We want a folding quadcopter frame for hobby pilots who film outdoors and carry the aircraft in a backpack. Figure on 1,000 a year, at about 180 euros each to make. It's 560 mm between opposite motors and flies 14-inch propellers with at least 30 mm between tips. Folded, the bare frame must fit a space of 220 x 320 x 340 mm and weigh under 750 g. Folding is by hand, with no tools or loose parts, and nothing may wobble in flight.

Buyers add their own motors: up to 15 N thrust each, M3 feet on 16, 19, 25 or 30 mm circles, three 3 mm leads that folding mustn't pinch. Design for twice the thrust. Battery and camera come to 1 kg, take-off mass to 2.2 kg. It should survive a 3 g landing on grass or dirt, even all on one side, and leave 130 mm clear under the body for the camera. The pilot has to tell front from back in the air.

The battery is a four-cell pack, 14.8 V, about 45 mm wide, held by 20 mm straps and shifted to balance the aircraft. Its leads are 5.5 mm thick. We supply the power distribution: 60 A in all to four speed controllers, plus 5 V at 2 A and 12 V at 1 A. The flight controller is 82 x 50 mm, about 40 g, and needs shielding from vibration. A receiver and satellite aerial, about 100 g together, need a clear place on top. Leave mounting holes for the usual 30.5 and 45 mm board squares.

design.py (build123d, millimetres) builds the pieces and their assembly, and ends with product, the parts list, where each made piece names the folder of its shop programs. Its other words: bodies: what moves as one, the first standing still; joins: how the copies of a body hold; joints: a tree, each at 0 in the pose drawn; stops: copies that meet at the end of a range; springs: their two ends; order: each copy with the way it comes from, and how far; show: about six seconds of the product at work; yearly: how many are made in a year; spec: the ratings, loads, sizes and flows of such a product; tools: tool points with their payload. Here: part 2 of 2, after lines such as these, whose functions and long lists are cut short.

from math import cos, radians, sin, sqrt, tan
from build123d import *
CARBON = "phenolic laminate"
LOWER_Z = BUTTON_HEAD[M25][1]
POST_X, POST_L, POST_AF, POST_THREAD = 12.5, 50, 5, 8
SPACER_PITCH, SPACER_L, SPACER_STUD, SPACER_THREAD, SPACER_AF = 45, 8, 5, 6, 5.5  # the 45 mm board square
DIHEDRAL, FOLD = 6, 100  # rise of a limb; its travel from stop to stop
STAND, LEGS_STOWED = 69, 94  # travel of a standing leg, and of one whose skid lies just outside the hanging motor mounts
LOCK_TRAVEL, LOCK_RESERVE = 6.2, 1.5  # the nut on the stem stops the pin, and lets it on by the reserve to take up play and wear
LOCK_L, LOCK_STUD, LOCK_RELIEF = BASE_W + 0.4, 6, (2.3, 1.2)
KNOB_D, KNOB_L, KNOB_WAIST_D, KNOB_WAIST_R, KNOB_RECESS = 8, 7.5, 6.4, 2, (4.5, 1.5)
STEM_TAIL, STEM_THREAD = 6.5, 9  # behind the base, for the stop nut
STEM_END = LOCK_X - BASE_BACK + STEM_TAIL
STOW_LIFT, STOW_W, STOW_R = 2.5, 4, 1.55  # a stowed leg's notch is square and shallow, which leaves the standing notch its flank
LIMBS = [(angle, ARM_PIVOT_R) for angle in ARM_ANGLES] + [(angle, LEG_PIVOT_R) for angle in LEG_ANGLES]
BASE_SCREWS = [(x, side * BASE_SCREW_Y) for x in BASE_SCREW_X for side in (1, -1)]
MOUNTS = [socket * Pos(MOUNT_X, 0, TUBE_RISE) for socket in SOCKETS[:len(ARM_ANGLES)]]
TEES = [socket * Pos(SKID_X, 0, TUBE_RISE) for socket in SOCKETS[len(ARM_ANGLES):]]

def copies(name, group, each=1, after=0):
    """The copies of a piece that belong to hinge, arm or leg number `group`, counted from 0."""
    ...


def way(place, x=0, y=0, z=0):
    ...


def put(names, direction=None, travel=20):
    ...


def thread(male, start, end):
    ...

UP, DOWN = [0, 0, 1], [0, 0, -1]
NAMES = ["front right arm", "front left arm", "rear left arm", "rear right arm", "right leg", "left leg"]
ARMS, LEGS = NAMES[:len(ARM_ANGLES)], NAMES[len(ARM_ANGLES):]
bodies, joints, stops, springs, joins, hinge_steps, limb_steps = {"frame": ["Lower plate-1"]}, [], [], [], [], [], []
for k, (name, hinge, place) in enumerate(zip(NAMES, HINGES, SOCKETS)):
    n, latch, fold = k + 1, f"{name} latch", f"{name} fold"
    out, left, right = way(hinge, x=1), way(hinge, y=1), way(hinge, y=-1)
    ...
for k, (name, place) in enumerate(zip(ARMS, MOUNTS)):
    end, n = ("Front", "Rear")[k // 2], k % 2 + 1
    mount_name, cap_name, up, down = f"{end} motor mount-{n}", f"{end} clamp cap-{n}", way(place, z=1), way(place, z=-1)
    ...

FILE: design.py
for k, (name, place) in enumerate(zip(LEGS, TEES)):
    n, left, right, up = k + 1, way(place, y=1), way(place, y=-1), way(place, z=1)
    sleeves, caps, screws, nuts = [copies(piece, k, 2) for piece in ("Foam sleeve", "Skid cap", "Tee screw", "Tee nut")]
    bodies[name] += [f"Tee-{n}", f"Skid-{n}", f"Skid pin-{n}", *sleeves, *caps, *screws, *nuts]
    joins += [[f"Tee-{n}", f"Limb tube-{len(ARMS) + n}", "clamp"], [f"Skid pin-{n}", f"Tee-{n}", "press"]]
    joins += [[piece, f"Skid-{n}", "press"] for piece in sleeves + caps]
    limb_steps += [
        {"group": f"skid {n}", "steps": [
            put([f"Tee-{n}"]), put([f"Skid-{n}"], left, 160), put([f"Skid pin-{n}"], up, 20),
            put(sleeves[:1], left, 65), put(sleeves[1:], right, 65), put(caps[:1], left, 12), put(caps[1:], right, 12)]},
        put([f"@skid {n}"], way(place, x=1), 25), put(screws, up), put(nuts, way(place, z=-1), 10)]

dampers = copies("Damper", 0, 4)
joins += [[damper_name, plate, "snap"] for damper_name in dampers for plate in ("Power board-1", "Controller plate-1")]
SCREWS_A_PLATE = len(LIMBS) * len(BASE_SCREWS)


def latches(limbs, travel):
    return {f"{name} latch": travel for name in limbs}


def folds(limbs, angle):
    return {f"{name} fold": angle for name in limbs}


# Electrics: the frame is sold bare, so it has no drives and no cables. Its power board takes the buyer's 14.8 V battery at J1 (60 A at
# full throttle, unfused as in such aircraft), and gives it to four speed controllers at J2 to J5, 5 V 2 A with the volt and current signals at J6,
# and 12 V 1 A at J7, which sags once the battery is under 14.3 V. The buyer solders the leads on
# The battery's 10 AWG leads drop straight from J1 through the upper plate, have 26 mm between the plates to turn in, and are tied to the lower plate
# Three 3 mm motor leads have their way through the base's back wall, below latch and pivot, over the rounded lip of the socket's floor,
# along the tube and out of the mount's back wall; their slack lies between the plates
product = {
    "name": "Umbrella-folding carbon quadcopter frame, 560 mm",
    "yearly": 1000,
    "pieces": {
        "Lower plate": {"folder": "lower_plate", "material": CARBON, "finish": "#2f3030 plastic"},
        "Upper plate": {"folder": "upper_plate", "material": CARBON, "finish": "#2f3030 plastic"},
        "Top deck": {"folder": "top_deck", "material": CARBON, "finish": "#2f3030 plastic"},
        "Motor plate": {"folder": "motor_plate", "material": CARBON, "finish": "#2f3030 plastic"},
        "Controller plate": {"folder": "controller_plate", "material": CARBON, "finish": "black plastic"},
        "Power board": {"folder": "power_board", "material": "FR4", "finish": "black plastic"},
        "Limb tube": {"folder": "limb_tube", "material": CARBON, "finish": "#2f3030 plastic"},
        "Skid": {"folder": "skid", "material": CARBON, "finish": "#2f3030 plastic"},
        "Hinge base": {"folder": "hinge_base", "material": "aluminium 6061-T6", "finish": "black anodised"},
        "Arm socket": {"folder": "arm_socket", "material": "aluminium 6061-T6", "finish": "black anodised"},
        "Leg socket": {"folder": "leg_socket", "material": "aluminium 6061-T6", "finish": "black anodised"},
        "Pivot": {"folder": "pivot", "material": "brass C360", "finish": "brass"},
        "Lock pin": {"folder": "lock_pin", "material": "stainless steel 420", "finish": "stainless steel",
                     "threads": [thread(True, side * (LOCK_L / 2 + LOCK_RELIEF[1]), side * (LOCK_L / 2 + LOCK_STUD)) for side in (1, -1)]},
        "Knob": {"folder": "knob", "material": "aluminium 6061-T6", "finish": "red anodised", "threads": [thread(False, 0, KNOB_L - KNOB_RECESS[1])]},
        "Plunger": {"folder": "plunger", "material": "stainless steel 303", "finish": "stainless steel", "threads": [thread(True, -STEM_END, STEM_THREAD - STEM_END)]},
        "Latch spring": {"folder": "latch_spring", "material": "stainless steel 304", "finish": "stainless steel"},
        "Front motor mount": {"folder": "motor_mount", "material": "PA6-GF30", "finish": "#cf2630 plastic"},
        "Rear motor mount": {"folder": "motor_mount", "material": "PA6-GF30", "finish": "black plastic"},
        "Front clamp cap": {"folder": "clamp_cap", "material": "PA6-GF30", "finish": "#cf2630 plastic"},
        "Rear clamp cap": {"folder": "clamp_cap", "material": "PA6-GF30", "finish": "black plastic"},
        "Tee": {"folder": "tee", "material": "PA6-GF30", "finish": "black plastic"},
        "Foam sleeve": {"folder": "foam_sleeve", "material": "foam", "finish": "black rubber"},
        "Skid cap": {"folder": "skid_cap", "material": "rubber EPDM", "finish": "black rubber"},
        "Damper": {"bought": "gimbal damping ball for 7 mm holes", "material": "silicone", "finish": "#6cc6e4 rubber", "grams": 0.7},
        "Deck post": {"bought": "brass hexagon standoff M3x50, female both ends", "material": "brass C360", "finish": "brass", "grams": 8,
                      "threads": [thread(False, 0, POST_THREAD), thread(False, POST_L, POST_L - POST_THREAD)]},
        "Board spacer": {"bought": "aluminium hexagon standoff M3x8+5, male and female", "material": "aluminium 6061-T6", "finish": "black anodised", "grams": 0.6,
                         "threads": [thread(False, 0, SPACER_THREAD), thread(True, SPACER_L, SPACER_L + SPACER_STUD)]},
        "Board nut": {"bought": "ISO4032 M3", "finish": "blackened steel"},
        "Deck screw": {"bought": "ISO7380 M3x6", "finish": "stainless steel"},
        "Plate screw": {"bought": "ISO7380 M2.5x6", "finish": "blackened steel"},
        "Pivot screw": {"bought": "flanged button screw M3x4, ISO 7380-2", "material": "bolt steel 23MnB4", "finish": "blackened steel", "grams": 0.5,
                        "threads": [thread(True, 0, -4)]},
        "Tube screw": {"bought": "ISO7380 M2.5x3", "finish": "stainless steel"},
        "Lock set screw": {"bought": "ISO4026 M2.5x3"},
        "Stop nut": {"bought": "ISO10511 M3", "finish": "blackened steel"},
        "Clamp screw": {"bought": "ISO4762 M2.5x14", "finish": "stainless steel"},
        "Clamp nut": {"bought": "ISO10511 M2.5", "finish": "stainless steel"},
        "Motor plate screw": {"bought": "ISO7380 M2.5x12", "finish": "stainless steel"},
        "Motor plate nut": {"bought": "ISO10511 M2.5", "finish": "stainless steel"},
        "Tee screw": {"bought": "ISO4762 M2x14", "finish": "blackened steel"},
        "Tee nut": {"bought": "ISO10511 M2", "finish": "blackened steel"},
        "Skid pin": {"bought": "coiled spring pin 2.5 x 14, light duty, ISO 8751", "material": "spring steel", "finish": "blackened steel", "grams": 0.3},
    },
    "bodies": bodies,
    "joins": joins,  # screws, knobs and plain nuts also take threadlocker; pivots, ears, lock pins and notches are greased
    "joints": joints,
    "stops": stops,
    "springs": springs,
    "order": [
        *hinge_steps,
        {"group": "upper plate", "steps": [
            put(["Upper plate-1"]), put(copies("Deck post", 0, 4) + copies("Board spacer", 0, 4), UP), put(copies("Deck screw", 0, 8), DOWN, 10)]},
        put(["Lower plate-1"]),
        *[step for k in range(len(LIMBS)) for step in (put([f"@hinge {k + 1}"], UP, 30), put(copies("Plate screw", k, 4), DOWN, 10))],
        put(["@upper plate"], UP), put(copies("Plate screw", 0, SCREWS_A_PLATE, SCREWS_A_PLATE), UP, 10),
        put(["Power board-1"], UP, 60), put(copies("Board nut", 0, 4), UP, 10), put(dampers, UP, 10), put(["Controller plate-1"], UP, 50),
        put(["Top deck-1"], UP), put(copies("Deck screw", 0, 4, 8), UP, 10),
        *limb_steps],
    "show": [  # stow, then open for flight: the arms swing while the legs are up, since their paths cross
        {"move": latches(NAMES, LOCK_TRAVEL), "seconds": 0.3},
        {"move": folds(ARMS, FOLD), "seconds": 1.2},
        {"move": latches(ARMS, 0) | folds(LEGS, LEGS_STOWED), "seconds": 1},
        {"move": latches(LEGS, STOW_LIFT), "seconds": 0.3},
        {"move": latches(NAMES, LOCK_TRAVEL), "seconds": 0.3},
        {"move": folds(LEGS, 0), "seconds": 0.8},
        {"move": folds(ARMS, 0), "seconds": 1.2},
        {"move": latches(ARMS, 0) | folds(LEGS, STAND), "seconds": 1},
        {"move": latches(LEGS, 0), "seconds": 0.4}],
    "tools": [{"on": "Lower plate-1", "at": [0, 0, LOWER_Z], "payload_kg": 1}],
    "spec": {
        "size": [503, 469, 84],
        "grams": 660,
        "volts": 14.8,
        "loads": [{"on": f"Motor plate-{k + 1}", "newtons": 30, "way": way(place, z=1)} for k, place in enumerate(MOUNTS)]  # twice the thrust
        + [{"joint": f"{LEGS[0]} fold", "newton_metres": 5}]},  # a 3 g landing; on the standing notch it is 526 N on 17 mm2 of flank
}
